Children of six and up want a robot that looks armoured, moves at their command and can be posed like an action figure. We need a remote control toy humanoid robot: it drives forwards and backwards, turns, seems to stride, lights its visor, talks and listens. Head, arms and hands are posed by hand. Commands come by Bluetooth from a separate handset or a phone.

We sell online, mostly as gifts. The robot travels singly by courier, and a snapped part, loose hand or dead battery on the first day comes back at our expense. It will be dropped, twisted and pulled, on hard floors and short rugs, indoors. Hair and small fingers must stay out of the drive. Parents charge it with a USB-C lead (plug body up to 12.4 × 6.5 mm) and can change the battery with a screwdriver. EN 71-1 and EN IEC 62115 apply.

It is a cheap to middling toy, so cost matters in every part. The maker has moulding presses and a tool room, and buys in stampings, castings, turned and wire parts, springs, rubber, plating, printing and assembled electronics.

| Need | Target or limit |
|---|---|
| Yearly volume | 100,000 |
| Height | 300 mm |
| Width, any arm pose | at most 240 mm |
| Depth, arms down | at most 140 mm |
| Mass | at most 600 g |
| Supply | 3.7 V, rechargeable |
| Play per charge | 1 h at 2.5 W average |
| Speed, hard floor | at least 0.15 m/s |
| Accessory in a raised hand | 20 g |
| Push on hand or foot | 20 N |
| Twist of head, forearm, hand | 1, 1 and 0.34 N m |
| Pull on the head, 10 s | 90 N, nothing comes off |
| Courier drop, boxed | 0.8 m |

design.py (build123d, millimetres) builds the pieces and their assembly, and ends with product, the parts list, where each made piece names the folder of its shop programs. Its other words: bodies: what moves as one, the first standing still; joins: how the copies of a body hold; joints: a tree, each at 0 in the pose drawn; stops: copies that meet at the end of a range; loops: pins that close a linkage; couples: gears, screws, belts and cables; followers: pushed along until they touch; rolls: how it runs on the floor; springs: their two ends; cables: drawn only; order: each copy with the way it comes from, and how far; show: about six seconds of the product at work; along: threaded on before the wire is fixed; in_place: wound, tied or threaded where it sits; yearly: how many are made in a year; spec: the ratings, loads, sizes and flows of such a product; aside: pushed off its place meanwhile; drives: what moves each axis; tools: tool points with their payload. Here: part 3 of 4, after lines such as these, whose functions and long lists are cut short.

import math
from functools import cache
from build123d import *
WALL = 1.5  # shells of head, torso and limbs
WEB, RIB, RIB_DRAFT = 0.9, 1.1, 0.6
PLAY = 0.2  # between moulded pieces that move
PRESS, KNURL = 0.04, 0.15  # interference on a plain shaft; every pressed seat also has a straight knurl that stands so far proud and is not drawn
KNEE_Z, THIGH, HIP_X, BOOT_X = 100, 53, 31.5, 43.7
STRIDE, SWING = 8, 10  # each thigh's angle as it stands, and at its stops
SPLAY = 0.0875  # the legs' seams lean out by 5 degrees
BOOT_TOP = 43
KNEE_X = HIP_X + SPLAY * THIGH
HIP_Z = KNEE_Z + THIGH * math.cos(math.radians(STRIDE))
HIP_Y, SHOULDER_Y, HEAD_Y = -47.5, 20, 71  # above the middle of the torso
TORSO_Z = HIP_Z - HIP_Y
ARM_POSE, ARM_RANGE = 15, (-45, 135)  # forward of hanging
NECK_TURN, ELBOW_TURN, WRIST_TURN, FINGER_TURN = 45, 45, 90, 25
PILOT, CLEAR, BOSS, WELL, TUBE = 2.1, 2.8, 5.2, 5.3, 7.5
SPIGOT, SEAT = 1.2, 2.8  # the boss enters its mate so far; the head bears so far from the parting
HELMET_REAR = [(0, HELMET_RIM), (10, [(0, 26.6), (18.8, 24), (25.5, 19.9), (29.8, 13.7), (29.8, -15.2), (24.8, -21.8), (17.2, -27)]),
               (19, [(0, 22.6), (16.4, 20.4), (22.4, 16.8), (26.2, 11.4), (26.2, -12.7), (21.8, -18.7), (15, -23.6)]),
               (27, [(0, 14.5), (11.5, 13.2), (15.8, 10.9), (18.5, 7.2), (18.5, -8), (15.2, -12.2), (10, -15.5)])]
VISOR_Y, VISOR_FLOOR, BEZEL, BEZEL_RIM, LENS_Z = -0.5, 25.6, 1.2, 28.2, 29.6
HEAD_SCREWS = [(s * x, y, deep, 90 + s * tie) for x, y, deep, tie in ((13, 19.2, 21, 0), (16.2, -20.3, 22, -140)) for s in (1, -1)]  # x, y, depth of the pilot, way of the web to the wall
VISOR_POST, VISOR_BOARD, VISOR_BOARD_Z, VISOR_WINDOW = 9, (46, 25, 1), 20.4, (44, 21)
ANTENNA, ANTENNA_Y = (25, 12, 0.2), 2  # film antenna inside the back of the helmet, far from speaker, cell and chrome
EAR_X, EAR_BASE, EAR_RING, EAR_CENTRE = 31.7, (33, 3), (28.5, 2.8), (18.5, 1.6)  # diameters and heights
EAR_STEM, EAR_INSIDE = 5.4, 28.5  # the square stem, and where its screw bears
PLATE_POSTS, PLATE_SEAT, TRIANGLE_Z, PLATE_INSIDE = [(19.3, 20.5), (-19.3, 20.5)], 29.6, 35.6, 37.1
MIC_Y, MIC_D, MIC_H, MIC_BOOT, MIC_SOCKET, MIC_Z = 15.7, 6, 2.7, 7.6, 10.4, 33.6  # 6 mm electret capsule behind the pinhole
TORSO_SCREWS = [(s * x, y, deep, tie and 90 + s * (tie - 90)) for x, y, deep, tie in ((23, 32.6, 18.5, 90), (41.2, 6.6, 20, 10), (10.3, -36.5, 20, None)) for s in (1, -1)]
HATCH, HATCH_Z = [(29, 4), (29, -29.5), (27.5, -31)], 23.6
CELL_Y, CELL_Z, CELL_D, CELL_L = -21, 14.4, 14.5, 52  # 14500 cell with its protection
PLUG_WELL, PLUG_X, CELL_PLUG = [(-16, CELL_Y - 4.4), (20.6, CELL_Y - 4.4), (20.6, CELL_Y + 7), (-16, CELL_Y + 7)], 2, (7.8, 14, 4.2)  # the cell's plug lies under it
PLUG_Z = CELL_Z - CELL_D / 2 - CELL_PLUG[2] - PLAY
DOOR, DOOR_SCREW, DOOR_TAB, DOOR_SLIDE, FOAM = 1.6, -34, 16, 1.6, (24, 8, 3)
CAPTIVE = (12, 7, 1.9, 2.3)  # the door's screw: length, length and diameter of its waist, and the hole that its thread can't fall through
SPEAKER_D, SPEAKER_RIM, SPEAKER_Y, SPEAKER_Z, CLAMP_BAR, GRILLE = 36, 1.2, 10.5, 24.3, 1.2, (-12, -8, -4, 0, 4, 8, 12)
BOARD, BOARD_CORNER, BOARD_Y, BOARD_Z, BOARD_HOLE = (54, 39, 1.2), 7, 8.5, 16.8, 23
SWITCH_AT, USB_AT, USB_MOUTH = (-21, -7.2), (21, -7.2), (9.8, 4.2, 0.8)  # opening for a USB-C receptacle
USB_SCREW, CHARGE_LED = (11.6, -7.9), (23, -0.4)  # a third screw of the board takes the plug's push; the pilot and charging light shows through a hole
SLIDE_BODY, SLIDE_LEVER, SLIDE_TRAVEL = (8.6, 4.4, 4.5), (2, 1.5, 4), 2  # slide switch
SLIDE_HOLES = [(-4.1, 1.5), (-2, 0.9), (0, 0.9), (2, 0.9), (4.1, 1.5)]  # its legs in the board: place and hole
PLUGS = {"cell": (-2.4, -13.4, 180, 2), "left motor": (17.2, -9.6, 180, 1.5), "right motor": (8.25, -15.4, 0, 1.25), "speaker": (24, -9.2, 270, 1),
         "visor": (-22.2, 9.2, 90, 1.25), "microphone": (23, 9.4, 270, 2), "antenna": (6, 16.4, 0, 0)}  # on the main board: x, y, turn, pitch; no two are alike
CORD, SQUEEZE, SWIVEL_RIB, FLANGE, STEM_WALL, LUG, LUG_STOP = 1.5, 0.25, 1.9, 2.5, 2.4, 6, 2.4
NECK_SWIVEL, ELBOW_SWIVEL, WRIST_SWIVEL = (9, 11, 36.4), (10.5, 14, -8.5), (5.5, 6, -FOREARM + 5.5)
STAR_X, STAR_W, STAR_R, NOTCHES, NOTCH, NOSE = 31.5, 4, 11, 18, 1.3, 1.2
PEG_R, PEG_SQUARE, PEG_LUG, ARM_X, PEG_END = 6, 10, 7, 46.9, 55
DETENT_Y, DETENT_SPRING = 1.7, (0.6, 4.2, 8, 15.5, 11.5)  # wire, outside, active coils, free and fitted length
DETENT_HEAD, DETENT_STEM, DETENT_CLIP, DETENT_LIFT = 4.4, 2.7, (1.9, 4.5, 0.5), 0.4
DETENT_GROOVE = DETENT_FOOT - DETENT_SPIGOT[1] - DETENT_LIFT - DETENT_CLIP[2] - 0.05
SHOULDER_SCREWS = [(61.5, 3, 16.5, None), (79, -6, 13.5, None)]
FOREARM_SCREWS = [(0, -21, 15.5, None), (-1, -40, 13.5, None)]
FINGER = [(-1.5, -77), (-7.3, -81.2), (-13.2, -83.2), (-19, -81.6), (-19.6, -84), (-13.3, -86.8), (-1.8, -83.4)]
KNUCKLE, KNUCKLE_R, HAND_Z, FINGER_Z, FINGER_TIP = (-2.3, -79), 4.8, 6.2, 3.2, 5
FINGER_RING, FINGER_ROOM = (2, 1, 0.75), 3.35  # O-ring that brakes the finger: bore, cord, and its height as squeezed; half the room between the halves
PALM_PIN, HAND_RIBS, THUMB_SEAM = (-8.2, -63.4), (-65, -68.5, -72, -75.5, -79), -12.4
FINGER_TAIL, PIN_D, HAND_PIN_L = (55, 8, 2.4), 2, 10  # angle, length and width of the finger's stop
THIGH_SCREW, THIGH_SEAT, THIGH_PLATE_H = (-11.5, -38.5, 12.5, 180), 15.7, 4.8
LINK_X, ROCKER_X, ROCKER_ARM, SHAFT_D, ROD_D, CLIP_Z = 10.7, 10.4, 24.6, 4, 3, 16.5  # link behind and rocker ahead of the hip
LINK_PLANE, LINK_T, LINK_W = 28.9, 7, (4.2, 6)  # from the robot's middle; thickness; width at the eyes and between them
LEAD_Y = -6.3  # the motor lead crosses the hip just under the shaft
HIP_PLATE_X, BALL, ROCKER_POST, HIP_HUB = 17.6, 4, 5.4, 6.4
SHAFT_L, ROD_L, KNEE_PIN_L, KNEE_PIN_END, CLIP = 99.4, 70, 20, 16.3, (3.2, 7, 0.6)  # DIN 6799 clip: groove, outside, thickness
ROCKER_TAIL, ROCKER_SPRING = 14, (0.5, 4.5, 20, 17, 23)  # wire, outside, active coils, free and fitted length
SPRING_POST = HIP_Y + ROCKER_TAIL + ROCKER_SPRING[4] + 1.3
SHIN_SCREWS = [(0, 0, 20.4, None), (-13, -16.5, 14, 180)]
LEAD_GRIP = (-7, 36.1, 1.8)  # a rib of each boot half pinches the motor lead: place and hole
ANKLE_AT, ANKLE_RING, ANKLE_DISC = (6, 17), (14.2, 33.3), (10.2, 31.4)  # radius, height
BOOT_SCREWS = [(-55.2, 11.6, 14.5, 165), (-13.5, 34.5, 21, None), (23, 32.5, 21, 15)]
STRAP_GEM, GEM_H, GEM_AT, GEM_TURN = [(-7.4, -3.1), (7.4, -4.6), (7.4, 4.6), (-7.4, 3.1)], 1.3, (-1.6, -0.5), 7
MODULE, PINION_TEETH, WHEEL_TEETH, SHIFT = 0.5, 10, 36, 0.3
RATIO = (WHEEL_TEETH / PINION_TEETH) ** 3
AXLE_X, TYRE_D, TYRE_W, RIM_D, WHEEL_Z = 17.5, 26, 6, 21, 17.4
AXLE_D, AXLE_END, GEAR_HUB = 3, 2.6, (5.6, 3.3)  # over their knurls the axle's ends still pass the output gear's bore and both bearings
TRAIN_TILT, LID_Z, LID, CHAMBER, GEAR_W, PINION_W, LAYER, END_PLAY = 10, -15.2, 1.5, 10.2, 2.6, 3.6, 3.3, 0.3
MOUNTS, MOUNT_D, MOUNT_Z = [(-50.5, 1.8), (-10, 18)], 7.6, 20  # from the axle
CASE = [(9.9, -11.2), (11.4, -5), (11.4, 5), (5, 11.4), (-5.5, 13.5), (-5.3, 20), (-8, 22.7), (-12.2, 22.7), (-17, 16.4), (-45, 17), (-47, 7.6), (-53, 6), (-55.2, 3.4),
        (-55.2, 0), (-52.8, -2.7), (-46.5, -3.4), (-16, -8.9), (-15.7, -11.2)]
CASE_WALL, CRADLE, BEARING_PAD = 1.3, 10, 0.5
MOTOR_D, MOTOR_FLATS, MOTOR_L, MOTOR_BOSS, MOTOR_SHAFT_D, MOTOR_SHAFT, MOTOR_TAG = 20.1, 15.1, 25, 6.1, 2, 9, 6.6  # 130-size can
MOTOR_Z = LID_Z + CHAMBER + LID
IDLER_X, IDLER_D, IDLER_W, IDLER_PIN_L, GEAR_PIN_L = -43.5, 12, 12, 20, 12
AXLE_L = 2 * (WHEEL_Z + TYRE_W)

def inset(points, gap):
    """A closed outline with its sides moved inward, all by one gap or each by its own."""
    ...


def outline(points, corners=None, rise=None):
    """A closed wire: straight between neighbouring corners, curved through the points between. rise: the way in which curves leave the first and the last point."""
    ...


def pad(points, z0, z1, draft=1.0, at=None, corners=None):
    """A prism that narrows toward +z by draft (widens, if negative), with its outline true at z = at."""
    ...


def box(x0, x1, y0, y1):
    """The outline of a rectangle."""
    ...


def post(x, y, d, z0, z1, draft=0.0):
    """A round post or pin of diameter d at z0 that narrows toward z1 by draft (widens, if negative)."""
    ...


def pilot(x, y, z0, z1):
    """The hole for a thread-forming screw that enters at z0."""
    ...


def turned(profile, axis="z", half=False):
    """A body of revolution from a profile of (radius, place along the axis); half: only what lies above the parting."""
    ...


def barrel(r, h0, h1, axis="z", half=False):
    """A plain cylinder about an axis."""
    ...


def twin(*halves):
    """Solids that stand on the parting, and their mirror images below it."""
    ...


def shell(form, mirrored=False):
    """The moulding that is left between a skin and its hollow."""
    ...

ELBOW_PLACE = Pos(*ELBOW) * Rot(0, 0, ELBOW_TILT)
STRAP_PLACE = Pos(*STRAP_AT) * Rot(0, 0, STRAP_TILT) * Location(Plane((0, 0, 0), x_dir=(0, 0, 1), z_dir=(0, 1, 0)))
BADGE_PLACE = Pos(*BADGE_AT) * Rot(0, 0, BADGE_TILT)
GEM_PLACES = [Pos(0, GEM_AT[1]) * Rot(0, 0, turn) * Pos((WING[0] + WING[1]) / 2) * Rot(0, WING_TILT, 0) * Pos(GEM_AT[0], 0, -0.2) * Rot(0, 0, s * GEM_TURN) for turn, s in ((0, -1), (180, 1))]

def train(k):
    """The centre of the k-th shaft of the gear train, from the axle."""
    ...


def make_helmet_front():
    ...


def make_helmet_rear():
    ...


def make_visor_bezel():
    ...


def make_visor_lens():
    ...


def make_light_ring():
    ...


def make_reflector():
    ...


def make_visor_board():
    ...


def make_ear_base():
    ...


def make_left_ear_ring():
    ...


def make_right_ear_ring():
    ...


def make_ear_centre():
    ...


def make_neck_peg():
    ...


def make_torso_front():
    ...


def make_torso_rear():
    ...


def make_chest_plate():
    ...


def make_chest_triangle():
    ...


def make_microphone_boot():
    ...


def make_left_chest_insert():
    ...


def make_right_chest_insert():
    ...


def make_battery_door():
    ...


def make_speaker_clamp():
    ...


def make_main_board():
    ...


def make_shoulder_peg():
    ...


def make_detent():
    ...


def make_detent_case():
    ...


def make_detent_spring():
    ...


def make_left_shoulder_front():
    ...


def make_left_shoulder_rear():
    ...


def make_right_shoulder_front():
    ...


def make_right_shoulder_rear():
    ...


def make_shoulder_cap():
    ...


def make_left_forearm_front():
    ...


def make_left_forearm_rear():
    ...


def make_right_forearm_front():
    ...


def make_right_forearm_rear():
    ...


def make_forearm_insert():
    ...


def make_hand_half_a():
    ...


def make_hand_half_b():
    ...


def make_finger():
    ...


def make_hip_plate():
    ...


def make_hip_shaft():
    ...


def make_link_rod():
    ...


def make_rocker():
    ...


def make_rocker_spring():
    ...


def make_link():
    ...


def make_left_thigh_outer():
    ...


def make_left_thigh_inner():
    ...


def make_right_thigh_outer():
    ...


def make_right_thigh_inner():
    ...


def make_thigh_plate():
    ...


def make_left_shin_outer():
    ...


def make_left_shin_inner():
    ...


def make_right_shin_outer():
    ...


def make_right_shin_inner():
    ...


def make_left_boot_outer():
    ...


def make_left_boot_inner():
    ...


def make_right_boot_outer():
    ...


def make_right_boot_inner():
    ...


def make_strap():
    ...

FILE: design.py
def make_strap_insert():
    with BuildPart() as gem:
        add(pad(STRAP_GEM, 0, GEM_H, 3))
        chamfer(gem.edges().group_by(Axis.Z)[-1], 0.4)
    return gem.part


def make_ankle_disc():
    r = ANKLE_DISC[0] - 0.1
    with BuildPart() as disc:
        dome = [(0, 0, -4), (1.6, 0, -4), (1.93, 0, -3), (1.93, 0, 0), (r, 0, 0), (r - 0.1, 0, 1), (r / 2, 0, 1.9), (0, 0, 2.2)]
        revolve(Face(outline(dome, (0, 1, 2, 3, 4, 5, 7))), Axis.Z)
        add(post(0, 0, 1.6, -4, 0), mode=Mode.SUBTRACT)
    return disc.part


# Foot drive, from the lid's inner face up

def motor_can(gap):
    """The section of the 130 can, larger by gap."""
    with BuildSketch() as section:
        Circle(MOTOR_D / 2 + gap)
        Rectangle(2 * MOTOR_D, MOTOR_FLATS + 2 * gap, mode=Mode.INTERSECT)
    return section.sketch


@cache
def case_form():
    floor, end, sole = CHAMBER + LID, WHEEL_Z - PLAY - LID_Z, CASE[0][1]
    motor = Pos(*train(3), floor)
    with BuildPart() as skin:
        add([pad(CASE, 0, floor, RIB_DRAFT), *(post(*train(k), 4.6, floor - 1, floor + BEARING_PAD) for k in (1, 2))])
        extrude(motor * motor_can(CASE_WALL + 0.3), CRADLE, taper=1)
        extrude(motor * motor_can(0.05), CRADLE, taper=-0.9, mode=Mode.SUBTRACT)
        add([post(x, y, MOUNT_D, MOUNT_Z - LID_Z, 0, -0.9) for x, y in MOUNTS])
        add([post(x, y, MOUNT_D - 2.3, MOUNT_Z - LID_Z, 9.6, 0.9) for x, y in MOUNTS], mode=Mode.SUBTRACT)
        add([post(0, 0, 6.6, end, floor, -RIB_DRAFT), pad(box(-0.7, 0.7, sole + 1, -2.6), floor, end - BEARING_PAD, RIB_DRAFT)])  # the axle's far bearing
        add(pad(box(CASE[-1][0] + 0.3, CASE[0][0] - 0.3, sole + 0.15, sole + 1.65), floor, end - BEARING_PAD, RIB_DRAFT))  # closes the sole between the wheels
    with BuildPart() as hollow:
        add(pad(inset(CASE, CASE_WALL), -1, CHAMBER, RIB_DRAFT, 0))
        add([post(x, y, MOUNT_D + 0.4, -1, floor, -RIB_DRAFT) for x, y in MOUNTS], mode=Mode.SUBTRACT)
        add([post(*train(1), 4, END_PLAY + PINION_W + GEAR_W + PLAY, floor, -1), post(*train(2), 4.4, CHAMBER - PLAY, floor)], mode=Mode.SUBTRACT)
        add([post(*train(k), PIN_D + 0.02, (CHAMBER + GEAR_PIN_L) / 2 + 0.15, 0, -0.9) for k in (1, 2)])
        add([post(*train(3), MOTOR_BOSS + 0.1, 0, floor + 1), post(0, 0, AXLE_D + 1.2, CHAMBER - 1, end - 3, RIB_DRAFT), post(0, 0, AXLE_D + 0.1, 0, end + 1)])
        add([hole for x, y in MOUNTS for hole in (pilot(x, y, 0, 8), post(x, y, WELL - 0.5, -1, SPIGOT + 0.1))])
    return skin.part, hollow.part


def make_gear_case():
    return shell(case_form())


def make_gear_case_lid():
    with BuildPart() as lid:
        add([pad(CASE, -LID, 0, -1, 0), *(post(*train(k), 5 if k else 6.6, -LID - BEARING_PAD, -1) for k in range(3))])
        add([post(x, y, MOUNT_D, -MOUNT_Z - LID_Z, -1, -1) for x, y in MOUNTS])
        add([post(x, y, WELL - 0.6, 0, SPIGOT, 3) for x, y in MOUNTS])
        add([post(*train(2), 4.4, 0, END_PLAY + LAYER - PLAY, 1), post(*train(1), 4.4, 0, END_PLAY - PLAY)])
        add([post(x, y, WELL - 0.2, -LID, -6, -1) for x, y in MOUNTS], mode=Mode.SUBTRACT)
        add([post(x, y, CLEAR, -LID, 2) for x, y in MOUNTS], mode=Mode.SUBTRACT)
        add([post(0, 0, AXLE_D + 0.1, -LID - BEARING_PAD, 0), *(post(*train(k), PIN_D + 0.02, (CHAMBER - GEAR_PIN_L) / 2 - 0.15, 5) for k in (1, 2))], mode=Mode.SUBTRACT)
    return lid.part

def teeth(count, shift, phase):
    """The face of an involute spur gear, 20 degrees. phase: 0 puts a tooth on +x, 0.5 a gap."""
    pitch, angle = MODULE * count / 2, math.radians(20)
    base, root, tip = pitch * math.cos(angle), pitch - MODULE * (1.25 - shift), pitch + MODULE * (1 + shift)

    def half(r):
        roll = math.acos(min(base / r, 1))
        return math.degrees((math.pi / 2 + 2 * shift * math.tan(angle)) / count + math.tan(angle) - angle - math.tan(roll) + roll)

    flank = [root, base, (base + tip) / 2, tip]
    points = [Vector(r, 0).rotate(Axis.Z, (k + phase) * 360 / count + s * half(r)) for k in range(count) for s in (-1, 1) for r in flank[::-s]]
    return Face(outline(points, [i for i in range(len(points)) if i % 8 not in (2, 5)]))


def make_pinion():
    with BuildPart() as pinion:
        extrude(teeth(PINION_TEETH, SHIFT, 0), PINION_W)
        add(barrel((MOTOR_SHAFT_D - PRESS) / 2, 0, PINION_W), mode=Mode.SUBTRACT)
    return pinion.part


def web(z, hub=4.8):
    """The recess that thins a gear wheel whose face lies at z."""
    return turned([(hub / 2 + 0.2, z - 0.9), (6.8, z - 0.9), (7, z), (hub / 2, z)])


def make_compound_gear():
    with BuildPart() as gear:
        extrude(teeth(PINION_TEETH, SHIFT, 0), PINION_W)
        extrude(Pos(0, 0, PINION_W) * teeth(WHEEL_TEETH, -SHIFT, 0.5), GEAR_W)
        add([web(PINION_W + GEAR_W), barrel(PIN_D / 2 + 0.05, 0, CHAMBER)], mode=Mode.SUBTRACT)
    return gear.part


def make_output_gear():
    hub, length = GEAR_HUB  # the hub ends under the second gear's wheel
    with BuildPart() as gear:
        extrude(Pos(0, 0, END_PLAY) * teeth(WHEEL_TEETH, -SHIFT, 0.5), GEAR_W)
        add(web(END_PLAY + GEAR_W, hub), mode=Mode.SUBTRACT)
        add(post(0, 0, hub, 0, length))
        add(barrel((AXLE_D - PRESS) / 2, 0, length), mode=Mode.SUBTRACT)
    return gear.part


def pin(d, length):
    """A steel pin from z = 0 up, with chamfered ends."""
    with BuildPart() as part:
        Cylinder(d / 2, length, align=(Align.CENTER, Align.CENTER, Align.MIN))
        chamfer(part.edges().filter_by(GeomType.CIRCLE), d / 10)
    return part.part


def axle_profile():
    """Half the axle's section: a chamfer at each end, and a shoulder for each wheel."""
    end = [(0, 0), (AXLE_END / 2 - 0.25, 0), (AXLE_END / 2, 0.25), (AXLE_END / 2, TYRE_W - 0.3), (AXLE_D / 2, TYRE_W + 0.1)]
    return [*end, *((r, AXLE_L - z) for r, z in reversed(end))]


def make_axle():
    with BuildPart() as axle:
        add(turned(axle_profile()))
    return axle.part


def make_wheel():
    r, bore = RIM_D / 2, (AXLE_END - PRESS) / 2
    with BuildPart() as wheel:
        add(turned([(bore + 0.3, 0), (r + 0.8, 0), (r + 0.8, 0.9), (r, 0.9), (r - 0.06, TYRE_W), (r - 1.4, TYRE_W), (r - 1.6, 1.6), (3, 1.6), (2.85, TYRE_W), (bore, TYRE_W), (bore, 0.3)]))
    return wheel.part


def make_tyre():
    with BuildPart() as tyre:
        add(turned([(RIM_D / 2 - 0.3, 0.9), (TYRE_D / 2, 0.9), (TYRE_D / 2, TYRE_W), (RIM_D / 2 - 0.3, TYRE_W)]))
        fillet([edge for edge in tyre.edges().filter_by(GeomType.CIRCLE) if edge.radius > RIM_D / 2], 1)
    return tyre.part


def make_idler():
    r, w, bore = IDLER_D / 2, IDLER_W / 2, PIN_D / 2 + 0.05
    with BuildPart() as idler:
        add(twin(turned([(bore, 0), (r, 0), (r - 0.15, w - 0.4), (r - 1.4, w - 0.4), (r - 1.7, 0.9), (2.7, 0.9), (2.5, w), (bore, w)])))
    return idler.part


# Bought parts

def tapping_screw(length, flange, point=2.1):
    with BuildPart() as screw:
        add(turned([(0, -length), (1.3 - point / 2, -length), (1.3, point - length), (1.3, 0), (flange / 2, 0), (flange / 2, 0.6), (2.45, 0.8), (2.4, 1.3), (1.65, 2.15), (0, 2.15)]))
        with Locations((0, 0, 2.15)):
            Box(2.6, 0.6, 2.4, mode=Mode.SUBTRACT)
            Box(0.6, 2.6, 2.4, mode=Mode.SUBTRACT)
    return screw.part


def make_screw():
    return tapping_screw(8, 4.9)


def make_short_screw():
    return tapping_screw(6, 4.9)


def make_captive_screw():
    length, waist, d, _ = CAPTIVE
    with BuildPart() as screw:
        add(tapping_screw(length, 4.9, 0.8))
        add(turned([(d / 2, 0), (2, 0), (2, -waist), (d / 2, -waist)]), mode=Mode.SUBTRACT)
    return screw.part


def make_flanged_screw():
    return tapping_screw(6, 8)


def o_ring(bore, cord=CORD):
    with BuildPart() as ring:
        Torus((bore + cord) / 2, cord / 2)
    return ring.part


def make_neck_o_ring():
    return o_ring(NECK_SWIVEL[1])


def make_elbow_o_ring():
    return o_ring(ELBOW_SWIVEL[1])


def make_wrist_o_ring():
    return o_ring(WRIST_SWIVEL[1])


def make_finger_o_ring():
    return o_ring(*FINGER_RING[:2])


def make_hand_pin():
    return pin(PIN_D, HAND_PIN_L)


def make_gear_pin():
    return pin(PIN_D, GEAR_PIN_L)


def make_idler_pin():
    return pin(PIN_D, IDLER_PIN_L)


def make_knee_pin():
    return pin(ROD_D, KNEE_PIN_L)


def e_clip(groove, outside, thickness):
    with BuildPart() as clip:
        with BuildSketch():
            Circle(outside / 2)
            Circle(groove / 2, mode=Mode.SUBTRACT)
            Rectangle(0.89 * groove, outside, align=(Align.CENTER, Align.MIN), mode=Mode.SUBTRACT)
        extrude(amount=thickness)
    return clip.part


def make_clip():
    return e_clip(*CLIP)


def make_detent_clip():
    return e_clip(*DETENT_CLIP)


def make_motor():
    with BuildPart() as motor:
        extrude(motor_can(0), -MOTOR_L + 5)
        fillet(motor.edges().group_by(Axis.Z)[-1], 0.9)
        extrude(Pos(0, 0, -MOTOR_L) * motor_can(-0.5), 5)  # end cap
        add(barrel(MOTOR_BOSS / 2, -MOTOR_L - 1.5, 1.6))
        add([pad(box(s * MOTOR_TAG - 0.2, s * MOTOR_TAG + 0.2, -1, 1), -MOTOR_L - 3, -MOTOR_L, 0) for s in (1, -1)])
        add(barrel(MOTOR_SHAFT_D / 2 + 0.02, -2.6, 2), mode=Mode.SUBTRACT)
    return motor.part


def make_motor_shaft():
    with BuildPart() as shaft:
        add(barrel(MOTOR_SHAFT_D / 2, -2.5, MOTOR_SHAFT))
        chamfer(shaft.edges().group_by(Axis.Z)[-1], 0.2)
    return shaft.part


def make_capacitor():
    with BuildPart() as capacitor:
        add(post(0, 5.2, 3.8, -0.8, 0.8))
        for s in (1, -1):  # the legs end on the motor's tags
            x = s * (MOTOR_TAG - 0.45)
            add(pad([(s * 1, 4.6), (x - s * 0.25, 1.8), (x - s * 0.25, -0.6), (x + s * 0.25, -0.6), (x + s * 0.25, 2.1), (s * 1.2, 5.1)], -0.25, 0.25, 0))
    return capacitor.part


def make_cell():
    with BuildPart() as cell:
        Cylinder(CELL_D / 2, CELL_L)
        fillet(cell.edges().filter_by(GeomType.CIRCLE), 0.8)
    return cell.part


def make_cell_plug():
    width, length, height = CELL_PLUG
    with BuildPart() as pair:
        with Locations((0, -length / 2)):
            Box(width, length - 4, height, align=(Align.CENTER, Align.MIN, Align.MIN))
        with Locations((0, length / 2, 0.5)):
            Box(width - 1, 4, height - 1, align=(Align.CENTER, Align.MAX, Align.MIN))
    return pair.part


def make_foam_pad():
    with BuildPart() as foam:
        Box(*FOAM, align=(Align.CENTER, Align.CENTER, Align.MAX))
    return foam.part


def make_speaker_basket():
    r = SPEAKER_D / 2
    with BuildPart() as basket:
        add(turned([(0, -3), (14.5, -3), (14.8, -0.7), (15.6, -0.7), (15.6, 0), (r, 0), (r, -SPEAKER_RIM), (15.3, -SPEAKER_RIM), (14.9, -3.5), (8, -3.5), (8, -5.5), (0, -5.5)]))
        with PolarLocations(11.2, 6):
            Cylinder(1.5, 8, mode=Mode.SUBTRACT)
        add(pad(box(-3, 3, 8.3, 14.2), -4.2, -3.5, 0))  # terminals
    return basket.part


def make_speaker_cone():
    with BuildPart() as cone:
        line = [(0, -1), (3, -1.3), (5.8, -2.4), (12.3, -0.7), (13.5, -0.45), (14.8, -0.7), (15.55, -0.7)]
        add(turned([*line, *((r, z + 0.25) for r, z in reversed(line))]))
    return cone.part


def make_microphone():
    with BuildPart() as capsule:
        add(barrel(MIC_D / 2, 0, MIC_H))
        add([post(s * 1.2, 0, 1.2, 0, -0.3) for s in (1, -1)])
    return capsule.part


def make_antenna():
    with BuildPart() as film:
        Box(*ANTENNA, align=(Align.CENTER, Align.CENTER, Align.MAX))
    return film.part


def make_switch_body():
    length, width, height = SLIDE_BODY
    with BuildPart() as body:
        Box(length, width, height, align=(Align.CENTER, Align.CENTER, Align.MIN))
        with Locations((0, 0, height)):
            Box(SLIDE_LEVER[0] + SLIDE_TRAVEL + 0.2, SLIDE_LEVER[1] + 0.2, 2, mode=Mode.SUBTRACT)
        add([post(x, 0, 0.6, 0, -3) for x, _ in SLIDE_HOLES])
    return body.part


def make_switch_lever():
    with BuildPart() as lever, Locations((-SLIDE_TRAVEL / 2, 0, SLIDE_BODY[2] - 0.95)):
        Box(*SLIDE_LEVER[:2], SLIDE_LEVER[2] + 0.95, align=(Align.CENTER, Align.CENTER, Align.MIN))
    return lever.part


# Places. Side 1 is the robot's left, at +x; copies are numbered left first.

SIDES = (1, -1)
FLIP, ACROSS = Rot(0, 180, 0), Location(Plane.YZ)
TORSO = Pos(0, 0, TORSO_Z) * Location(Plane.XZ)
REAR, HEAD, MAIN = TORSO * FLIP, TORSO * Pos(0, HEAD_Y), TORSO * Pos(0, BOARD_Y, -BOARD_Z)
ARMS = TORSO * Pos(0, SHOULDER_Y) * Rot(-ARM_POSE, 0, 0)
SIDE = {1: Pos(), -1: FLIP}
EAR = {s: HEAD * Rot(0, s * 90, 0) * Pos(0, 0, EAR_X) for s in SIDES}
FORE = {s: ARMS * SIDE[s] * ELBOW_PLACE for s in SIDES}
STEP = THIGH * math.sin(math.radians(STRIDE))
HIP = {s: Pos(s * HIP_X, 0, HIP_Z) * ACROSS * Rot(0, 0, -s * STRIDE) for s in SIDES}
KNEE = {s: Pos(s * KNEE_X, -s * STEP, KNEE_Z) * ACROSS for s in SIDES}
BOOT = {s: Pos(s * BOOT_X, -s * STEP, 0) * ACROSS for s in SIDES}
DRIVE = {s: BOOT[s] * Pos(AXLE_X, TYRE_D / 2, LID_Z) for s in SIDES}
MOTOR = {s: BOOT[s] * Pos(AXLE_X, TYRE_D / 2, MOTOR_Z) * Pos(*train(3)) * FLIP for s in SIDES}
DETENT = {s: TORSO * Pos(s * (STAR_X + STAR_W / 2), DETENT_Y) for s in SIDES}
ROCKER_TILT = math.degrees(math.asin(ROCKER_X * math.tan(math.radians(STRIDE)) / ROCKER_ARM))
ROCKER = TORSO * Pos(0, HIP_Y, ROCKER_X) * Rot(0, 0, ROCKER_TILT)
SWITCH, UPRIGHT, IN_MESH = REAR * Pos(*SWITCH_AT, BOARD_Z), Rot(-90, 0, 0), Rot(0, 0, -TRAIN_TILT)
ANTENNA_PLACE = HEAD * FLIP * Pos(0, ANTENNA_Y, HELMET_REAR[-1][0] - WALL)
PLUG_PLACE = REAR * Pos(PLUG_X, CELL_Y, PLUG_Z) * Rot(0, 0, 90)
SPRING_ENDS = (ROCKER * Pos(0, ROCKER_TAIL)).position, (TORSO * Pos(0, SPRING_POST - 1.3, ROCKER_X)).position


def heads(place, screws, mirrored=False, lean=0.0):
    """Where the screws of a half shell bear."""
    return [place * Pos(-x if mirrored else x, y, SEAT + lean * y) for x, y, *_ in screws]


def inner(frames, s):
    """The place of a leg's inner half."""
    return frames[s] * SIDE[-s]


if __name__ == "__main__":
    screw, flanged_screw, hand_pin = make_screw(), make_flanged_screw(), make_hand_pin()
    ear_base, ear_centre, shoulder_peg, detent, detent_spring = make_ear_base(), make_ear_centre(), make_shoulder_peg(), make_detent(), make_detent_spring()
    detent_case, detent_clip = make_detent_case(), make_detent_clip()
    shoulder_cap, forearm_insert, hand_half_a, hand_half_b, finger = make_shoulder_cap(), make_forearm_insert(), make_hand_half_a(), make_hand_half_b(), make_finger()
    elbow_o_ring, wrist_o_ring, hip_plate, clip, link, knee_pin = make_elbow_o_ring(), make_wrist_o_ring(), make_hip_plate(), make_clip(), make_link(), make_knee_pin()
    finger_o_ring, thigh_plate, strap, strap_insert, ankle_disc, idler, idler_pin = make_finger_o_ring(), make_thigh_plate(), make_strap(), make_strap_insert(), make_ankle_disc(), make_idler(), make_idler_pin()
    gear_case, gear_case_lid, gear_pin, motor, motor_shaft, capacitor = make_gear_case(), make_gear_case_lid(), make_gear_pin(), make_motor(), make_motor_shaft(), make_capacitor()
    pinion, compound_gear, output_gear, axle, wheel, tyre = make_pinion(), make_compound_gear(), make_output_gear(), make_axle(), make_wheel(), make_tyre()
    wheel_places = [BOOT[s] * Pos(AXLE_X, TYRE_D / 2) * SIDE[t] * Pos(0, 0, WHEEL_Z) for s in SIDES for t in SIDES]
    assembly = Compound(children=[
        TORSO * make_torso_front(),  # Torso front-1
        REAR * make_torso_rear(),  # Torso rear-1
        *[place * screw for place in heads(REAR, TORSO_SCREWS)],  # Torso screw
        TORSO * make_chest_plate(),  # Chest plate-1
        *[TORSO * Pos(x, y, PLATE_SEAT - DOOR) * FLIP * screw for x, y in PLATE_POSTS],  # Plate screw
        TORSO * make_chest_triangle(),  # Chest triangle-1
        TORSO * Pos(0, MIC_Y, MIC_Z) * make_microphone_boot(),  # Microphone boot-1
        TORSO * Pos(0, MIC_Y, MIC_Z) * make_microphone(),  # Microphone-1
        TORSO * make_left_chest_insert(),  # Left chest insert-1
        TORSO * make_right_chest_insert(),  # Right chest insert-1
        REAR * Pos(0, SPEAKER_Y, SPEAKER_Z) * make_speaker_basket(),  # Speaker basket-1
        REAR * Pos(0, SPEAKER_Y, SPEAKER_Z) * make_speaker_cone(),  # Speaker cone-1
        REAR * Pos(0, SPEAKER_Y, BOARD_Z) * make_speaker_clamp(),  # Speaker clamp-1
        MAIN * make_main_board(),  # Main board-1
        *[MAIN * Pos(s * BOARD_HOLE, SPEAKER_Y - BOARD_Y, BOARD[2]) * screw for s in SIDES],  # Board screw
        REAR * Pos(*USB_SCREW, BOARD_Z - BOARD[2]) * FLIP * make_short_screw(),  # Socket screw-1
        SWITCH * make_switch_body(),  # Switch body-1
        SWITCH * make_switch_lever(),  # Switch lever-1
        REAR * Pos(0, CELL_Y, CELL_Z) * Rot(0, 90, 0) * make_cell(),  # Cell-1
        PLUG_PLACE * make_cell_plug(),  # Cell plug-1
        REAR * Pos(0, 0, HATCH_Z) * make_battery_door(),  # Battery door-1
        REAR * Pos(0, CELL_Y, HATCH_Z) * make_foam_pad(),  # Foam pad-1
        REAR * Pos(0, DOOR_SCREW, HATCH_Z + DOOR) * make_captive_screw(),  # Door screw-1
        TORSO * make_neck_peg(),  # Neck peg-1
        TORSO * Pos(0, NECK_SWIVEL[2]) * UPRIGHT * make_neck_o_ring(),  # Neck O-ring-1
        HEAD * make_helmet_front(),  # Helmet front-1
        HEAD * FLIP * make_helmet_rear(),  # Helmet rear-1
        *[place * screw for place in heads(HEAD * FLIP, HEAD_SCREWS)],  # Helmet screw
        HEAD * make_visor_bezel(),  # Visor bezel-1
        HEAD * make_visor_lens(),  # Visor lens-1
        HEAD * make_light_ring(),  # Light ring-1
        HEAD * Pos(0, VISOR_Y, VISOR_BOARD_Z) * make_reflector(),  # Reflector-1
        ANTENNA_PLACE * make_antenna(),  # Antenna-1
        HEAD * Pos(0, VISOR_Y, VISOR_BOARD_Z - VISOR_BOARD[2]) * make_visor_board(),  # Visor board-1
        *[HEAD * Pos(s * VISOR_POST, VISOR_Y, VISOR_BOARD_Z - VISOR_BOARD[2]) * FLIP * screw for s in SIDES],  # Visor screw
        *[EAR[s] * ear_base for s in SIDES],  # Ear base
        EAR[1] * Pos(0, 0, EAR_BASE[1]) * make_left_ear_ring(),  # Left ear ring-1
        EAR[-1] * Pos(0, 0, EAR_BASE[1]) * make_right_ear_ring(),  # Right ear ring-1
        *[EAR[s] * Pos(0, 0, EAR_BASE[1] + EAR_RING[1] / 2) * ear_centre for s in SIDES],  # Ear centre
        *[EAR[s] * Pos(0, 0, EAR_INSIDE - EAR_X) * FLIP * flanged_screw for s in SIDES],  # Ear screw
        *[ARMS * Rot(sum(ARM_RANGE) / 2, 0, 0) * Rot(0, 0, 90 - s * 90) * shoulder_peg for s in SIDES],  # Shoulder peg
        *[DETENT[s] * detent for s in SIDES],  # Detent
        *[DETENT[s] * Pos(0, -DETENT_SPRING[4]) * UPRIGHT * detent_spring for s in SIDES],  # Detent spring
        *[DETENT[s] * UPRIGHT * detent_case for s in SIDES],  # Detent case
        *[DETENT[s] * UPRIGHT * Pos(0, 0, DETENT_GROOVE + 0.02) * detent_clip for s in SIDES],  # Detent clip
        ARMS * make_left_shoulder_front(),  # Left shoulder front-1
        ARMS * FLIP * make_left_shoulder_rear(),  # Left shoulder rear-1
        ARMS * make_right_shoulder_front(),  # Right shoulder front-1
        ARMS * FLIP * make_right_shoulder_rear(),  # Right shoulder rear-1
        *[place * screw for s in SIDES for place in heads(ARMS * FLIP, SHOULDER_SCREWS, s > 0)],  # Shoulder screw
        *[ARMS * SIDE[s] * UPRIGHT * shoulder_cap for s in SIDES],  # Shoulder cap
        *[FORE[s] * Pos(0, ELBOW_SWIVEL[2]) * UPRIGHT * elbow_o_ring for s in SIDES],  # Elbow O-ring
        FORE[1] * make_left_forearm_front(),  # Left forearm front-1
        FORE[1] * FLIP * make_left_forearm_rear(),  # Left forearm rear-1
        FORE[-1] * FLIP * make_right_forearm_front(),  # Right forearm front-1
        FORE[-1] * make_right_forearm_rear(),  # Right forearm rear-1
        *[place * screw for s in SIDES for place in heads(inner(FORE, s), FOREARM_SCREWS, s > 0)],  # Forearm screw
        *[FORE[s] * BADGE_PLACE * forearm_insert for s in SIDES],  # Forearm insert
        *[FORE[s] * Pos(0, WRIST_SWIVEL[2]) * UPRIGHT * wrist_o_ring for s in SIDES],  # Wrist O-ring
        *[FORE[s] * hand_half_a for s in SIDES],  # Hand half A
        *[FORE[s] * FLIP * hand_half_b for s in SIDES],  # Hand half B
        *[FORE[s] * Pos(*at, -HAND_PIN_L / 2) * hand_pin for s in SIDES for at in (KNUCKLE, PALM_PIN)],  # Hand pin
        *[FORE[s] * finger for s in SIDES],  # Finger
        *[FORE[s] * Pos(*KNUCKLE, FINGER_ROOM - FINGER_RING[2] / 2) * finger_o_ring for s in SIDES],  # Finger O-ring
        *[Pos(s * HIP_PLATE_X, 0, HIP_Z) * ACROSS * Rot(90 - s * 90, 0, 0) * hip_plate for s in SIDES],  # Hip plate
        Pos(0, 0, HIP_Z) * ACROSS * make_hip_shaft(),  # Hip shaft-1
        Pos(-ROD_L / 2, LINK_X, HIP_Z) * ACROSS * make_link_rod(),  # Link rod-1
        *[HIP[s] * SIDE[s] * Pos(0, 0, CLIP_Z + 0.12) * Rot(0, 0, 180) * clip for s in SIDES],  # Hip clip
        ROCKER * make_rocker(),  # Rocker-1
        Location(Plane(SPRING_ENDS[0], z_dir=SPRING_ENDS[1] - SPRING_ENDS[0])) * make_rocker_spring(),  # Rocker spring-1
        HIP[1] * make_left_thigh_outer(),  # Left thigh outer-1
        HIP[1] * FLIP * make_left_thigh_inner(),  # Left thigh inner-1
        HIP[-1] * FLIP * make_right_thigh_outer(),  # Right thigh outer-1
        HIP[-1] * make_right_thigh_inner(),  # Right thigh inner-1
        *[place * screw for s in SIDES for place in heads(inner(HIP, s), [THIGH_SCREW], s > 0, SPLAY)],  # Thigh screw
        *[HIP[s] * SIDE[s] * thigh_plate for s in SIDES],  # Thigh plate
        *[Pos(s * LINK_PLANE, LINK_X, HIP_Z) * ACROSS * Rot(0, 0, -s * STRIDE) * link for s in SIDES],  # Link
        *[KNEE[s] * Pos(LINK_X, 0) * SIDE[s] * Pos(0, 0, -KNEE_PIN_END) * knee_pin for s in SIDES],  # Knee pin
        KNEE[1] * make_left_shin_outer(),  # Left shin outer-1
        KNEE[1] * FLIP * make_left_shin_inner(),  # Left shin inner-1
        KNEE[-1] * FLIP * make_right_shin_outer(),  # Right shin outer-1
        KNEE[-1] * make_right_shin_inner(),  # Right shin inner-1
        *[place * screw for s in SIDES for place in heads(inner(KNEE, s), SHIN_SCREWS, s > 0, SPLAY)],  # Shin screw
        BOOT[1] * make_left_boot_outer(),  # Left boot outer-1
        BOOT[1] * FLIP * make_left_boot_inner(),  # Left boot inner-1
        BOOT[-1] * FLIP * make_right_boot_outer(),  # Right boot outer-1
        BOOT[-1] * make_right_boot_inner(),  # Right boot inner-1
        *[place * screw for s in SIDES for place in heads(inner(BOOT, s), BOOT_SCREWS, s > 0)],  # Boot screw
        *[BOOT[s] * STRAP_PLACE * strap for s in SIDES],  # Strap
        *[BOOT[s] * STRAP_PLACE * place * strap_insert for s in SIDES for place in GEM_PLACES],  # Strap insert
        *[BOOT[s] * Pos(*ANKLE_AT) * SIDE[t] * Pos(0, 0, ANKLE_DISC[1]) * ankle_disc for s in SIDES for t in SIDES],  # Ankle disc
        *[BOOT[s] * Pos(IDLER_X, IDLER_D / 2) * idler for s in SIDES],  # Idler
        *[BOOT[s] * Pos(IDLER_X, IDLER_D / 2, -IDLER_PIN_L / 2) * idler_pin for s in SIDES],  # Idler pin
        *[DRIVE[s] * gear_case for s in SIDES],  # Gear case
        *[DRIVE[s] * gear_case_lid for s in SIDES],  # Gear case lid
        *[DRIVE[s] * Pos(x, y, -LID) * FLIP * screw for s in SIDES for x, y in MOUNTS],  # Case screw
        *[DRIVE[s] * Pos(*train(k), (CHAMBER - GEAR_PIN_L) / 2) * gear_pin for s in SIDES for k in (2, 1)],  # Gear pin
        *[MOTOR[s] * motor for s in SIDES],  # Motor
        *[MOTOR[s] * motor_shaft for s in SIDES],  # Motor shaft
        *[MOTOR[s] * Pos(0, 0, -MOTOR_L - 0.85) * capacitor for s in SIDES],  # Motor capacitor
        *[DRIVE[s] * Pos(*train(3), CHAMBER - END_PLAY) * IN_MESH * FLIP * pinion for s in SIDES],  # Pinion
        *[DRIVE[s] * Pos(*train(k), END_PLAY + (k - 1) * LAYER) * IN_MESH * compound_gear for s in SIDES for k in (2, 1)],  # Compound gear
        *[DRIVE[s] * Pos(0, 0, END_PLAY) * IN_MESH * output_gear for s in SIDES],  # Output gear
        *[BOOT[s] * Pos(AXLE_X, TYRE_D / 2, -AXLE_L / 2) * axle for s in SIDES],  # Axle
        *[place * wheel for place in wheel_places],  # Wheel
        *[place * tyre for place in wheel_places],  # Tyre
    ])


def at(place, *point):
    """A point of a frame, in the product."""
    return [round(v, 3) for v in (place * Pos(*point)).position]


def way(place, *direction):
    """A direction of a frame, in the product."""
    return [round(v, 6) for v in (place * Pos(*direction)).position - place.position]


def copies(name, count, s=1):
    """The copies of a piece on one side, where each side has count of them."""
    return [f"{name}-{k + 1 + count * (s < 0)}" for k in range(count)]


def one(name, s):
    return copies(name, 1, s)[0]


def put(names, direction=None, travel=40):
    names = [names] if isinstance(names, str) else names
    return {"put": names, "from": direction, "travel": travel} if direction else {"put": names}


def hinge(name, on, moves, point, axis, limits=None, **more):
    return {"name": name, "type": "hinge", "on": on, "moves": moves, "at": point, "axis": axis, **({"range": list(limits)} if limits else {}), **more}


def plugged(name, d, colours, terminals, *stations):
    """A lead that starts at a plug of the main board."""
    x, y, turn, pitch = PLUGS[name]
    return lead(d, colours, pitch, terminals, ("torso", MAIN * Pos(x, y, BOARD[2]) * Rot(0, 0, turn), (0, 0, 1), (0, 0, 8)), *stations)


def service_loop(x, y, r, z0, z1, start, quarters):
    """Spare length that lies in the chest as a loose turn: from the angle start on by so many quarters (clockwise, if negative), and from z0 to z1."""
    count = abs(quarters)
    return [Vector(x, y, z0 + (z1 - z0) * k / count) + Vector(r, 0).rotate(Axis.Z, start + 90 * k * quarters / count) for k in range(count + 1)]


def lead(d, colours, pitch, terminals, *stations):
    """Cores side by side through stations of (body, frame, points). At the first point they lie pitch apart along its frame's x, and terminals apart at the last."""
    bodies, points = zip(*((body, Vector(at(place, *p))) for body, place, *run in stations for p in run))
    legs = [(b - a).normalized() for a, b in zip(points, points[1:])]
    ways = [(a + b).normalized() for a, b in zip([legs[0], *legs], [*legs, legs[-1]])]
    sides, end = [Vector(way(stations[0][1], 1, 0, 0))], Vector(way(stations[-1][1], 1, 0, 0))
    for heading in ways[1:-1]:
        sides.append((sides[-1] - heading * sides[-1].dot(heading)).normalized())
    end *= math.copysign(1, end.dot(sides[-1]))
    offsets = [sides[0] * pitch, *(side * d for side in sides[1:-1]), end * max(d, 0.6 * terminals), end * terminals]
    return [{"d": d, "finish": f"{colour} plastic",
             "through": [[body, [round(v, 2) for v in p + offset * (k - (len(colours) - 1) / 2)], [round(v, 3) for v in w]] for body, p, offset, w in zip(bodies, points, offsets, ways)]}
            for k, colour in enumerate(colours)]


X, FRONT, BEHIND, NAMES = [1, 0, 0], [0, -1, 0], [0, 1, 0], {1: "left", -1: "right"}
CELL_CORES = ("black", "white", "red")  # minus, thermistor, plus
MOTOR_RATED, MOTOR_PEAK, MOTOR_AMPS, MOTOR_RPM, EFFICIENCY = 0.00045, 0.0012, 0.36, 6200, 0.75  # N m of the 6 V motor on 3.7 V, rated and at its bridge's limit; three moulded stages

def limbs(s):
    """Bodies, joins, joints and assembly of one side."""
    side, Side, out, inward = NAMES[s], NAMES[s].title(), [s, 0, 0], [-s, 0, 0]
    shoulder, forearm_halves = ([f"{Side} {name} {half}-1" for half in ("front", "rear")] for name in ("shoulder", "forearm"))
    thigh_halves, shin_halves, boot_halves = ([f"{Side} {name} {half}-1" for half in ("outer", "inner")] for name in ("thigh", "shin", "boot"))
    hand = [one("Hand half A", s), one("Hand half B", s)]  # A is the front half of the left hand and the rear half of the right
    hand_pins, gears, gear_pins, wheels, tyres, discs, gems = (copies(name, 2, s) for name in ("Hand pin", "Compound gear", "Gear pin", "Wheel", "Tyre", "Ankle disc", "Strap insert"))
    peg, detent, cap, finger, link, strap, case, lid, motor, shaft, pinion, output, axle = (one(name, s) for name in (
        "Shoulder peg", "Detent", "Shoulder cap", "Finger", "Link", "Strap", "Gear case", "Gear case lid", "Motor", "Motor shaft", "Pinion", "Output gear", "Axle"))
    along, back, pivot = way(FORE[s], 0, s, 0), way(ARMS, 0, 0, -1), way(FORE[s], 0, 0, 1)
    swing = sorted((-s * (SWING + STRIDE), s * (SWING - STRIDE)))
    arm_limits, stage = [a - ARM_POSE for a in ARM_RANGE], -WHEEL_TEETH / PINION_TEETH
    return {
        "bodies": {
            f"{side} upper arm": [*shoulder, peg, cap, *copies("Shoulder screw", 2, s), one("Elbow O-ring", s)],
            f"{side} detent": [detent, one("Detent clip", s)],
            f"{side} forearm": [*forearm_halves, one("Forearm insert", s), *copies("Forearm screw", 2, s)],
            f"{side} hand": [*hand, *hand_pins, one("Wrist O-ring", s)],
            f"{side} finger": [finger, one("Finger O-ring", s)],
            f"{side} thigh": [*thigh_halves, one("Thigh screw", s), one("Thigh plate", s)],
            f"{side} link": [link],
            f"{side} lower leg": [*shin_halves, *boot_halves, *copies("Shin screw", 2, s), *copies("Boot screw", 3, s), one("Knee pin", s), strap, *gems, *discs, one("Idler pin", s),
                                  case, lid, *copies("Case screw", 2, s), *gear_pins, motor, one("Motor capacitor", s)],
            f"{side} wheels": [axle, output, *wheels, *tyres],
            f"{side} second gear": [gears[1]], f"{side} first gear": [gears[0]], f"{side} rotor": [shaft, pinion], f"{side} idler": [one("Idler", s)]},
        "joins": [*([cap, half, "glue"] for half in shoulder), [*hand, "glue"], [f"{Side} chest insert-1", "Torso front-1", "glue"],
                  [one("Hip plate", s), "Hip shaft-1", "press"], [one("Hip plate", s), "Link rod-1", "press"], [one("Hip clip", s), "Hip shaft-1", "snap"], [one("Detent clip", s), detent, "snap"],
                  [one("Thigh plate", s), thigh_halves[0], "glue"], *([strap, half, "snap"] for half in boot_halves), *([gem, strap, "glue"] for gem in gems),
                  *([disc, half, "glue"] for disc, half in zip(discs, boot_halves[::s])), [one("Motor capacitor", s), motor, "solder"], [pinion, shaft, "press"],
                  *([part, axle, "press"] for part in (output, *wheels)), *([tyre_, wheel_, "press"] for tyre_, wheel_ in zip(tyres, wheels))],  # a tyre is stretched onto its rim
        "joints": [
            hinge(f"{side} shoulder", "torso", f"{side} upper arm", at(ARMS, s * ARM_X, 0), [-1, 0, 0], arm_limits, holds_by=[detent, peg]),
            {"name": f"{side} detent", "type": "slide", "on": "torso", "moves": f"{side} detent", "at": at(DETENT[s], 0, 0), "axis": [0, 0, 1], "range": [-NOTCH, 0]},
            hinge(f"{side} elbow", f"{side} upper arm", f"{side} forearm", at(FORE[s], 0, ELBOW_SWIVEL[2]), along, (-ELBOW_TURN, ELBOW_TURN), holds_by=[one("Elbow O-ring", s), forearm_halves[0]]),
            hinge(f"{side} wrist", f"{side} forearm", f"{side} hand", at(FORE[s], 0, WRIST_SWIVEL[2]), along, (-WRIST_TURN, WRIST_TURN), holds_by=[one("Wrist O-ring", s), forearm_halves[0]]),
            hinge(f"{side} finger", f"{side} hand", f"{side} finger", at(FORE[s], *KNUCKLE), pivot, (0, FINGER_TURN), holds_by=[one("Finger O-ring", s), hand[0]]),
            # The hips are free: the feet swing them, and at rest the friction of the two gear trains keeps the stride.
            hinge(f"{side} hip", "torso", f"{side} thigh", at(HIP[s], 0, 0), [-1, 0, 0], swing),
            hinge(f"{side} knee", f"{side} thigh", f"{side} lower leg", at(KNEE[s], 0, 0), X, swing),
            hinge(f"{side} link", "torso", f"{side} link", [s * LINK_PLANE, LINK_X, HIP_Z], [-1, 0, 0], swing),
            *(hinge(f"{side} {name}", f"{side} lower leg", f"{side} {name}", at(DRIVE[s], *train(k), CHAMBER / 2), X) for k, name in enumerate(("wheels", "second gear", "first gear", "rotor"))),
            hinge(f"{side} idler", f"{side} lower leg", f"{side} idler", at(BOOT[s], IDLER_X, IDLER_D / 2), X)],
        "stops": [*({"joint": f"{side} shoulder", "at": angle, "between": [peg, "Torso rear-1"]} for angle in arm_limits),
                  *({"joint": f"{side} elbow", "at": t * ELBOW_TURN, "between": pair} for t, *pair in zip(SIDES, shoulder, forearm_halves)),
                  *({"joint": f"{side} wrist", "at": t * WRIST_TURN, "between": pair} for t, *pair in zip((1, -1), hand[::-s], forearm_halves[::-1])),
                  *({"joint": f"{side} finger", "at": angle, "between": [finger, hand[0]]} for angle in (0, FINGER_TURN)),
                  *({"joint": f"{side} hip", "at": angle, "between": [thigh_halves[1], "Link rod-1"]} for angle in swing)],
        "loops": [{"between": [f"{side} link", f"{side} lower leg"], "at": at(KNEE[s], LINK_X, 0, s * (LINK_PLANE - KNEE_X)), "axis": X},
                  {"between": [f"{side} thigh", "rocker"], "type": "slot", "at": at(ROCKER, s * ROCKER_ARM, 0), "axis": X, "along": way(HIP[s], 1, 0, s * ROCKER_X / ROCKER_ARM)}],
        "couples": [{"follows": f"{side} second gear", "drive": f"{side} wheels", "ratio": stage, "between": [gears[1], output]},
                    {"follows": f"{side} first gear", "drive": f"{side} second gear", "ratio": stage, "between": gears},
                    {"follows": f"{side} rotor", "drive": f"{side} first gear", "ratio": stage, "between": [pinion, gears[0]]}],
        "followers": [{"joint": f"{side} detent", "between": [detent, peg], "toward": 1}],
        "springs": [{"copy": one("Detent spring", s), "from": ["torso", at(DETENT[s], 0, -DETENT_SPRING[4])], "to": [f"{side} detent", at(DETENT[s], 0, 0)]}],
        "drives": [{"joint": f"{side} wheels", "by": [motor, shaft], "rated": round(MOTOR_RATED * RATIO * EFFICIENCY, 3), "peak": round(MOTOR_PEAK * RATIO * EFFICIENCY, 3),
                    "speed": round(6 * MOTOR_RPM / RATIO), "brake": False}],
        "tools": [{"on": finger, "at": at(FORE[s], *FINGER[2]), "payload_kg": 0.02}],
        "cables": plugged(f"{side} motor", 1, ("red", "black"), 2 * MOTOR_TAG,
                          ("torso", TORSO, *({1: [(18, -2, 3), (22, -7, 13)], -1: [(6, -4.5, 1), (-6, -3, 7), (-19, -6, 13)]}[s]), *service_loop(s * 16, -17, 8, 16, 3, 90 - s * 90, -s * 5),
                           (s * 6.5, -29, 2), (s * 4.6, -36, -0.5), (s * 5, -43, -4.5), (s * 9, HIP_Y + LEAD_Y + 0.5, -1), (s * HIP_PLATE_X, HIP_Y + LEAD_Y, 0)),
                          (f"{side} thigh", HIP[s], (0, LEAD_Y - 0.4, -s * 8), (0, -9.5, -s * 2), (2, -22, s * 6), (-1, -34, -s), (-4.5, -45, s * 3)),
                          (f"{side} lower leg", KNEE[s], (-6, -2, 0), (-4, -14, 0), (4, -36, s * 5)),
                          (f"{side} lower leg", BOOT[s], (-6, BOOT_TOP + 3, 0), (LEAD_GRIP[0], LEAD_GRIP[1] + 2.5, 0), (*LEAD_GRIP[:2], 0), (LEAD_GRIP[0], LEAD_GRIP[1] - 2.5, 0.3),
                           (-6.5, 29.8, 5), (-7, 29, 13.5), (-15, 28.5, 17.8)),
                          (f"{side} lower leg", MOTOR[s], (0, 7.6, -MOTOR_L - 0.1), (0, 1.2, -MOTOR_L - 1.8))),
        "order": [
            {"group": f"{side} ear", "steps": [put(one("Ear centre", s)), put(f"{Side} ear ring-1", inward), put(one("Ear base", s), inward), put(one("Ear screw", s), inward)]},
            {"group": f"{side} hand", "steps": [put(hand[0]), put(hand_pins, way(FORE[s], 0, 0, -1)), *(put(part, way(FORE[s], 0, 0, -1)) for part in (one("Finger O-ring", s), finger, hand[1])),
                                                {"put": [one("Wrist O-ring", s)], "in_place": "opened"}]},
            {"group": f"{side} shoulder", "steps": [put(shoulder[0]), put(peg, back), put(shoulder[1], back), put(copies("Shoulder screw", 2, s), back), put(cap, way(ARMS, 0, 1, 0)),
                                                    {"put": [one("Elbow O-ring", s)], "in_place": "opened"}]},
            {"group": f"{side} arm", "steps": [put(forearm_halves[0]), *(put(part, back) for part in (
                one("Forearm insert", s), f"@{side} hand", f"@{side} shoulder", forearm_halves[1], copies("Forearm screw", 2, s)))]},
            {"group": f"{side} detent", "steps": [put(detent), *(put(one(name, s), [0, 0, -1]) for name in ("Detent spring", "Detent case")), put(one("Detent clip", s), FRONT, 10)]},
            {"group": f"{side} axle", "steps": [put(axle), put(output, [-1, 0, 0])]},
            *({"group": f"{side} wheel {k + 1}", "steps": [put(wheels[k]), put(tyres[k], [t, 0, 0])]} for k, t in enumerate(SIDES)),
            {"group": f"{side} drive", "steps": [put(case), put([motor, shaft], X), put(one("Motor capacitor", s), X),
                                                 *(put(part, [-1, 0, 0], 50) for part in (pinion, gear_pins, *gears, f"@{side} axle", lid, copies("Case screw", 2, s))),
                                                 *(put(f"@{side} wheel {k + 1}", [t, 0, 0]) for k, t in enumerate(SIDES))]},
            {"group": f"{side} thigh", "steps": [put(thigh_halves[0]), *(put(part, inward) for part in (link, thigh_halves[1], one("Thigh screw", s)))]},
            {"group": f"{side} shin", "steps": [put(shin_halves[0]), *(put(part, inward, 50) for part in (one("Knee pin", s), f"@{side} thigh", shin_halves[1], copies("Shin screw", 2, s)))]},
            {"group": f"{side} leg", "steps": [put(boot_halves[0]), *(put(part, inward, 70) for part in (
                one("Idler pin", s), one("Idler", s), f"@{side} drive", f"@{side} shin", boot_halves[1], copies("Boot screw", 3, s))),
                put(strap, way(BOOT[s] * STRAP_PLACE, 0, 0, 1)), *(put(gem, way(BOOT[s] * STRAP_PLACE * place, 0, 0, 1), 10) for gem, place in zip(gems, GEM_PLACES)),
                *(put(disc, [t, 0, 0], 10) for disc, t in zip(discs, SIDES))]}],
        "hang": [put(f"@{side} leg", out), {"put": [one("Hip clip", s)], "path": [way(HIP[s], 0, 8, 0), [s * 15, 0, 0]]}, put(one("Thigh plate", s), out)]}


def of_both(key):
    return [*LEFT[key], *RIGHT[key]]


def made(material, finish, *names):
    return {name: {"folder": name.lower().replace(" ", "_"), "material": material, "finish": finish} for name in names}


def sold(title, material, finish, grams, **more):
    return {"bought": title, "material": material, "finish": finish, "grams": grams, **more}


LEFT, RIGHT = limbs(1), limbs(-1)
SHELLS = [f"{side} {limb} {half}" for side in ("Left", "Right") for limb in ("shoulder", "forearm", "thigh", "shin", "boot")
          for half in (("front", "rear") if limb in ("shoulder", "forearm") else ("outer", "inner"))]
MOTOR_130, SPEAKER, SLIDE_SWITCH = "small brushed DC motor 130, 6 V, 12500 rpm, knurled shaft", "small loudspeaker 36 x 5.5, 8 ohm, 1 W", "slide switch SPDT, 8.6 x 4.4, 2 mm travel, lever 4"

product = {
    "name": "Remote control toy humanoid robot",
    "yearly": 100000,
    "pieces": {
        **made("ABS", "white plastic", "Torso front", "Torso rear", "Battery door", "Neck peg", "Ear base", "Speaker clamp", "Reflector", "Detent case", "Hip plate", "Gear case", "Gear case lid", *SHELLS),
        **made("ABS", "#45474c plastic", "Helmet front", "Helmet rear", "Ear centre", "Left chest insert", "Right chest insert"),
        **made("ABS", "#62666e plastic", "Shoulder cap", "Hand half A", "Hand half B", "Finger", "Thigh plate", "Strap"),
        **made("ABS", "#1c35a8 plastic", "Forearm insert", "Strap insert", "Ankle disc"),
        **made("ABS", "black plastic", "Visor bezel"),
        **made("ABS", "chrome", "Chest plate"),
        **made("PP", "#1c35a8 plastic", "Left ear ring", "Right ear ring"),
        **made("PC", "#1c35a8 plastic", "Chest triangle"),
        **made("PC", "#4b4a63 plastic", "Visor lens"),
        **made("PC", "#19c3ff plastic", "Light ring"),
        **made("acetal (POM)", "white plastic", "Shoulder peg", "Detent", "Rocker", "Link", "Pinion", "Compound gear", "Output gear", "Wheel", "Idler"),
        **made("TPE", "black rubber", "Tyre"),
        **made("silicone", "black rubber", "Microphone boot"),
        **made("bolt steel 23MnB4", "blackened steel", "Axle", "Hip shaft", "Link rod"),
        **made("spring steel", "steel", "Detent spring", "Rocker spring"),
        **made("FR4", "green", "Main board"),
        **made("FR4", "white", "Visor board"),
        **{f"{name} screw": {"bought": "TAPPING 2.6x8"} for name in ("Torso", "Plate", "Board", "Helmet", "Visor", "Shoulder", "Forearm", "Thigh", "Shin", "Boot", "Case")},
        "Socket screw": {"bought": "TAPPING 2.6x6"},
        "Door screw": sold("captive tapping screw 2.6 x 12, waist 1.9", "steel", "zinc steel", 0.5,
                           threads=[{"male": True, "d": 2.6, "pitch": -1.17, "from": [0, 0, -CAPTIVE[1]], "to": [0, 0, -CAPTIVE[0]]}]),
        "Ear screw": sold("flanged tapping screw 2.6 x 6, flange 8", "steel", "zinc steel", 0.6, threads=[{"male": True, "d": 2.6, "pitch": -1.17, "from": [0, 0, 0], "to": [0, 0, -6]}]),
        **{f"{name} O-ring": {"bought": f"ORING {swivel[1]}x{CORD}"} for name, swivel in (("Neck", NECK_SWIVEL), ("Elbow", ELBOW_SWIVEL), ("Wrist", WRIST_SWIVEL))},
        **{name: {"bought": f"ISO2338 {d}x{length}"} for name, d, length in (
            ("Hand pin", PIN_D, HAND_PIN_L), ("Gear pin", PIN_D, GEAR_PIN_L), ("Idler pin", PIN_D, IDLER_PIN_L), ("Knee pin", ROD_D, KNEE_PIN_L))},
        "Finger O-ring": {"bought": "ORING {}x{}".format(*FINGER_RING)},
        "Hip clip": {"bought": f"DIN6799 {CLIP[0]}"}, "Detent clip": {"bought": f"DIN6799 {DETENT_CLIP[0]}"},
        "Antenna": sold("self-adhesive film antenna 25 x 12, 2.4 GHz, with coaxial lead and U.FL plug", "polyester film", "black plastic", 0.1),
        "Motor": sold(MOTOR_130, "steel", "zinc steel", 16.6), "Motor shaft": sold(MOTOR_130, "steel", "steel", 0.27),
        "Motor capacitor": sold("ceramic disc capacitor 100 nF 50 V, suppression", "ceramic", "#c8782d plastic", 0.1),
        "Cell": sold("lithium-ion cell 14500, 3.7 V 0.8 Ah, with protection board that carries its thermistor, and lead", "steel", "#2f6fd0 plastic", 21),  # the thermistor is of 10k
        "Cell plug": sold("in-line connector, 3 poles, 2 mm pitch, 2 A, keyed", "PA6", "white plastic", 0.45),
        "Foam pad": sold("self-adhesive foam pad 24 x 8 x 3", "foam", "black rubber", 0.05),
        "Speaker basket": sold(SPEAKER, "zinc steel", "zinc steel", 8.7), "Speaker cone": sold(SPEAKER, "paper or polyester film", "black", 0.26, flexible=True),
        "Microphone": sold("electret microphone 6 x 2.7, -42 dB, with lead and plug", "aluminium", "aluminium", 0.2),
        "Switch body": sold(SLIDE_SWITCH, "zinc steel", "zinc steel", 0.37), "Switch lever": sold(SLIDE_SWITCH, "pom", "black plastic", 0.04)},
    "bodies": {
        "torso": ["Torso front-1"],
        "head": ["Helmet front-1", "Helmet rear-1", "Neck peg-1", "Neck O-ring-1", "Visor bezel-1", "Visor lens-1", "Light ring-1", "Reflector-1", "Visor board-1", "Antenna-1", "Left ear ring-1", "Right ear ring-1",
                 *copies("Helmet screw", 4), *(name for piece in ("Visor screw", "Ear base", "Ear centre", "Ear screw") for name in copies(piece, 2))],
        "rocker": ["Rocker-1"], "switch lever": ["Switch lever-1"], **LEFT["bodies"], **RIGHT["bodies"]},
    "joins": [["Light ring-1", "Visor lens-1", "glue"], ["Microphone boot-1", "Chest triangle-1", "press"], ["Microphone-1", "Microphone boot-1", "press"],
              ["Foam pad-1", "Battery door-1", "glue"], ["Antenna-1", "Helmet rear-1", "glue"], ["Switch body-1", "Main board-1", "solder"], *of_both("joins")],
    "joints": [hinge("neck", "torso", "head", at(TORSO, 0, NECK_SWIVEL[2]), [0, 0, 1], (-NECK_TURN, NECK_TURN), holds_by=["Neck O-ring-1", "Torso front-1"]),
               *of_both("joints"),
               hinge("rocker", "torso", "rocker", at(ROCKER, 0, 0), FRONT, (-2 * ROCKER_TILT - 0.9, 0.9)),
               {"name": "switch", "type": "slide", "on": "torso", "moves": "switch lever", "at": at(SWITCH, 0, 0, SLIDE_BODY[2]), "axis": way(SWITCH, 1, 0, 0), "range": [0, SLIDE_TRAVEL]}],
    "stops": [*({"joint": "neck", "at": t * NECK_TURN, "between": ["Neck peg-1", half]} for t, half in ((-1, "Torso front-1"), (1, "Torso rear-1"))), *of_both("stops")],
    "loops": of_both("loops"),
    "couples": of_both("couples"),
    "followers": of_both("followers"),
    "springs": [{"copy": "Rocker spring-1", "from": ["rocker", list(SPRING_ENDS[0])], "to": ["torso", list(SPRING_ENDS[1])]}, *of_both("springs")],
    "drives": of_both("drives"),
    "tools": of_both("tools"),
    "rolls": {"along": FRONT, "wheels": [*([f"{NAMES[s]} wheels", copies("Tyre", 2, s)[0]] for s in SIDES), *([f"{NAMES[s]} idler", one("Idler", s)] for s in SIDES)]},
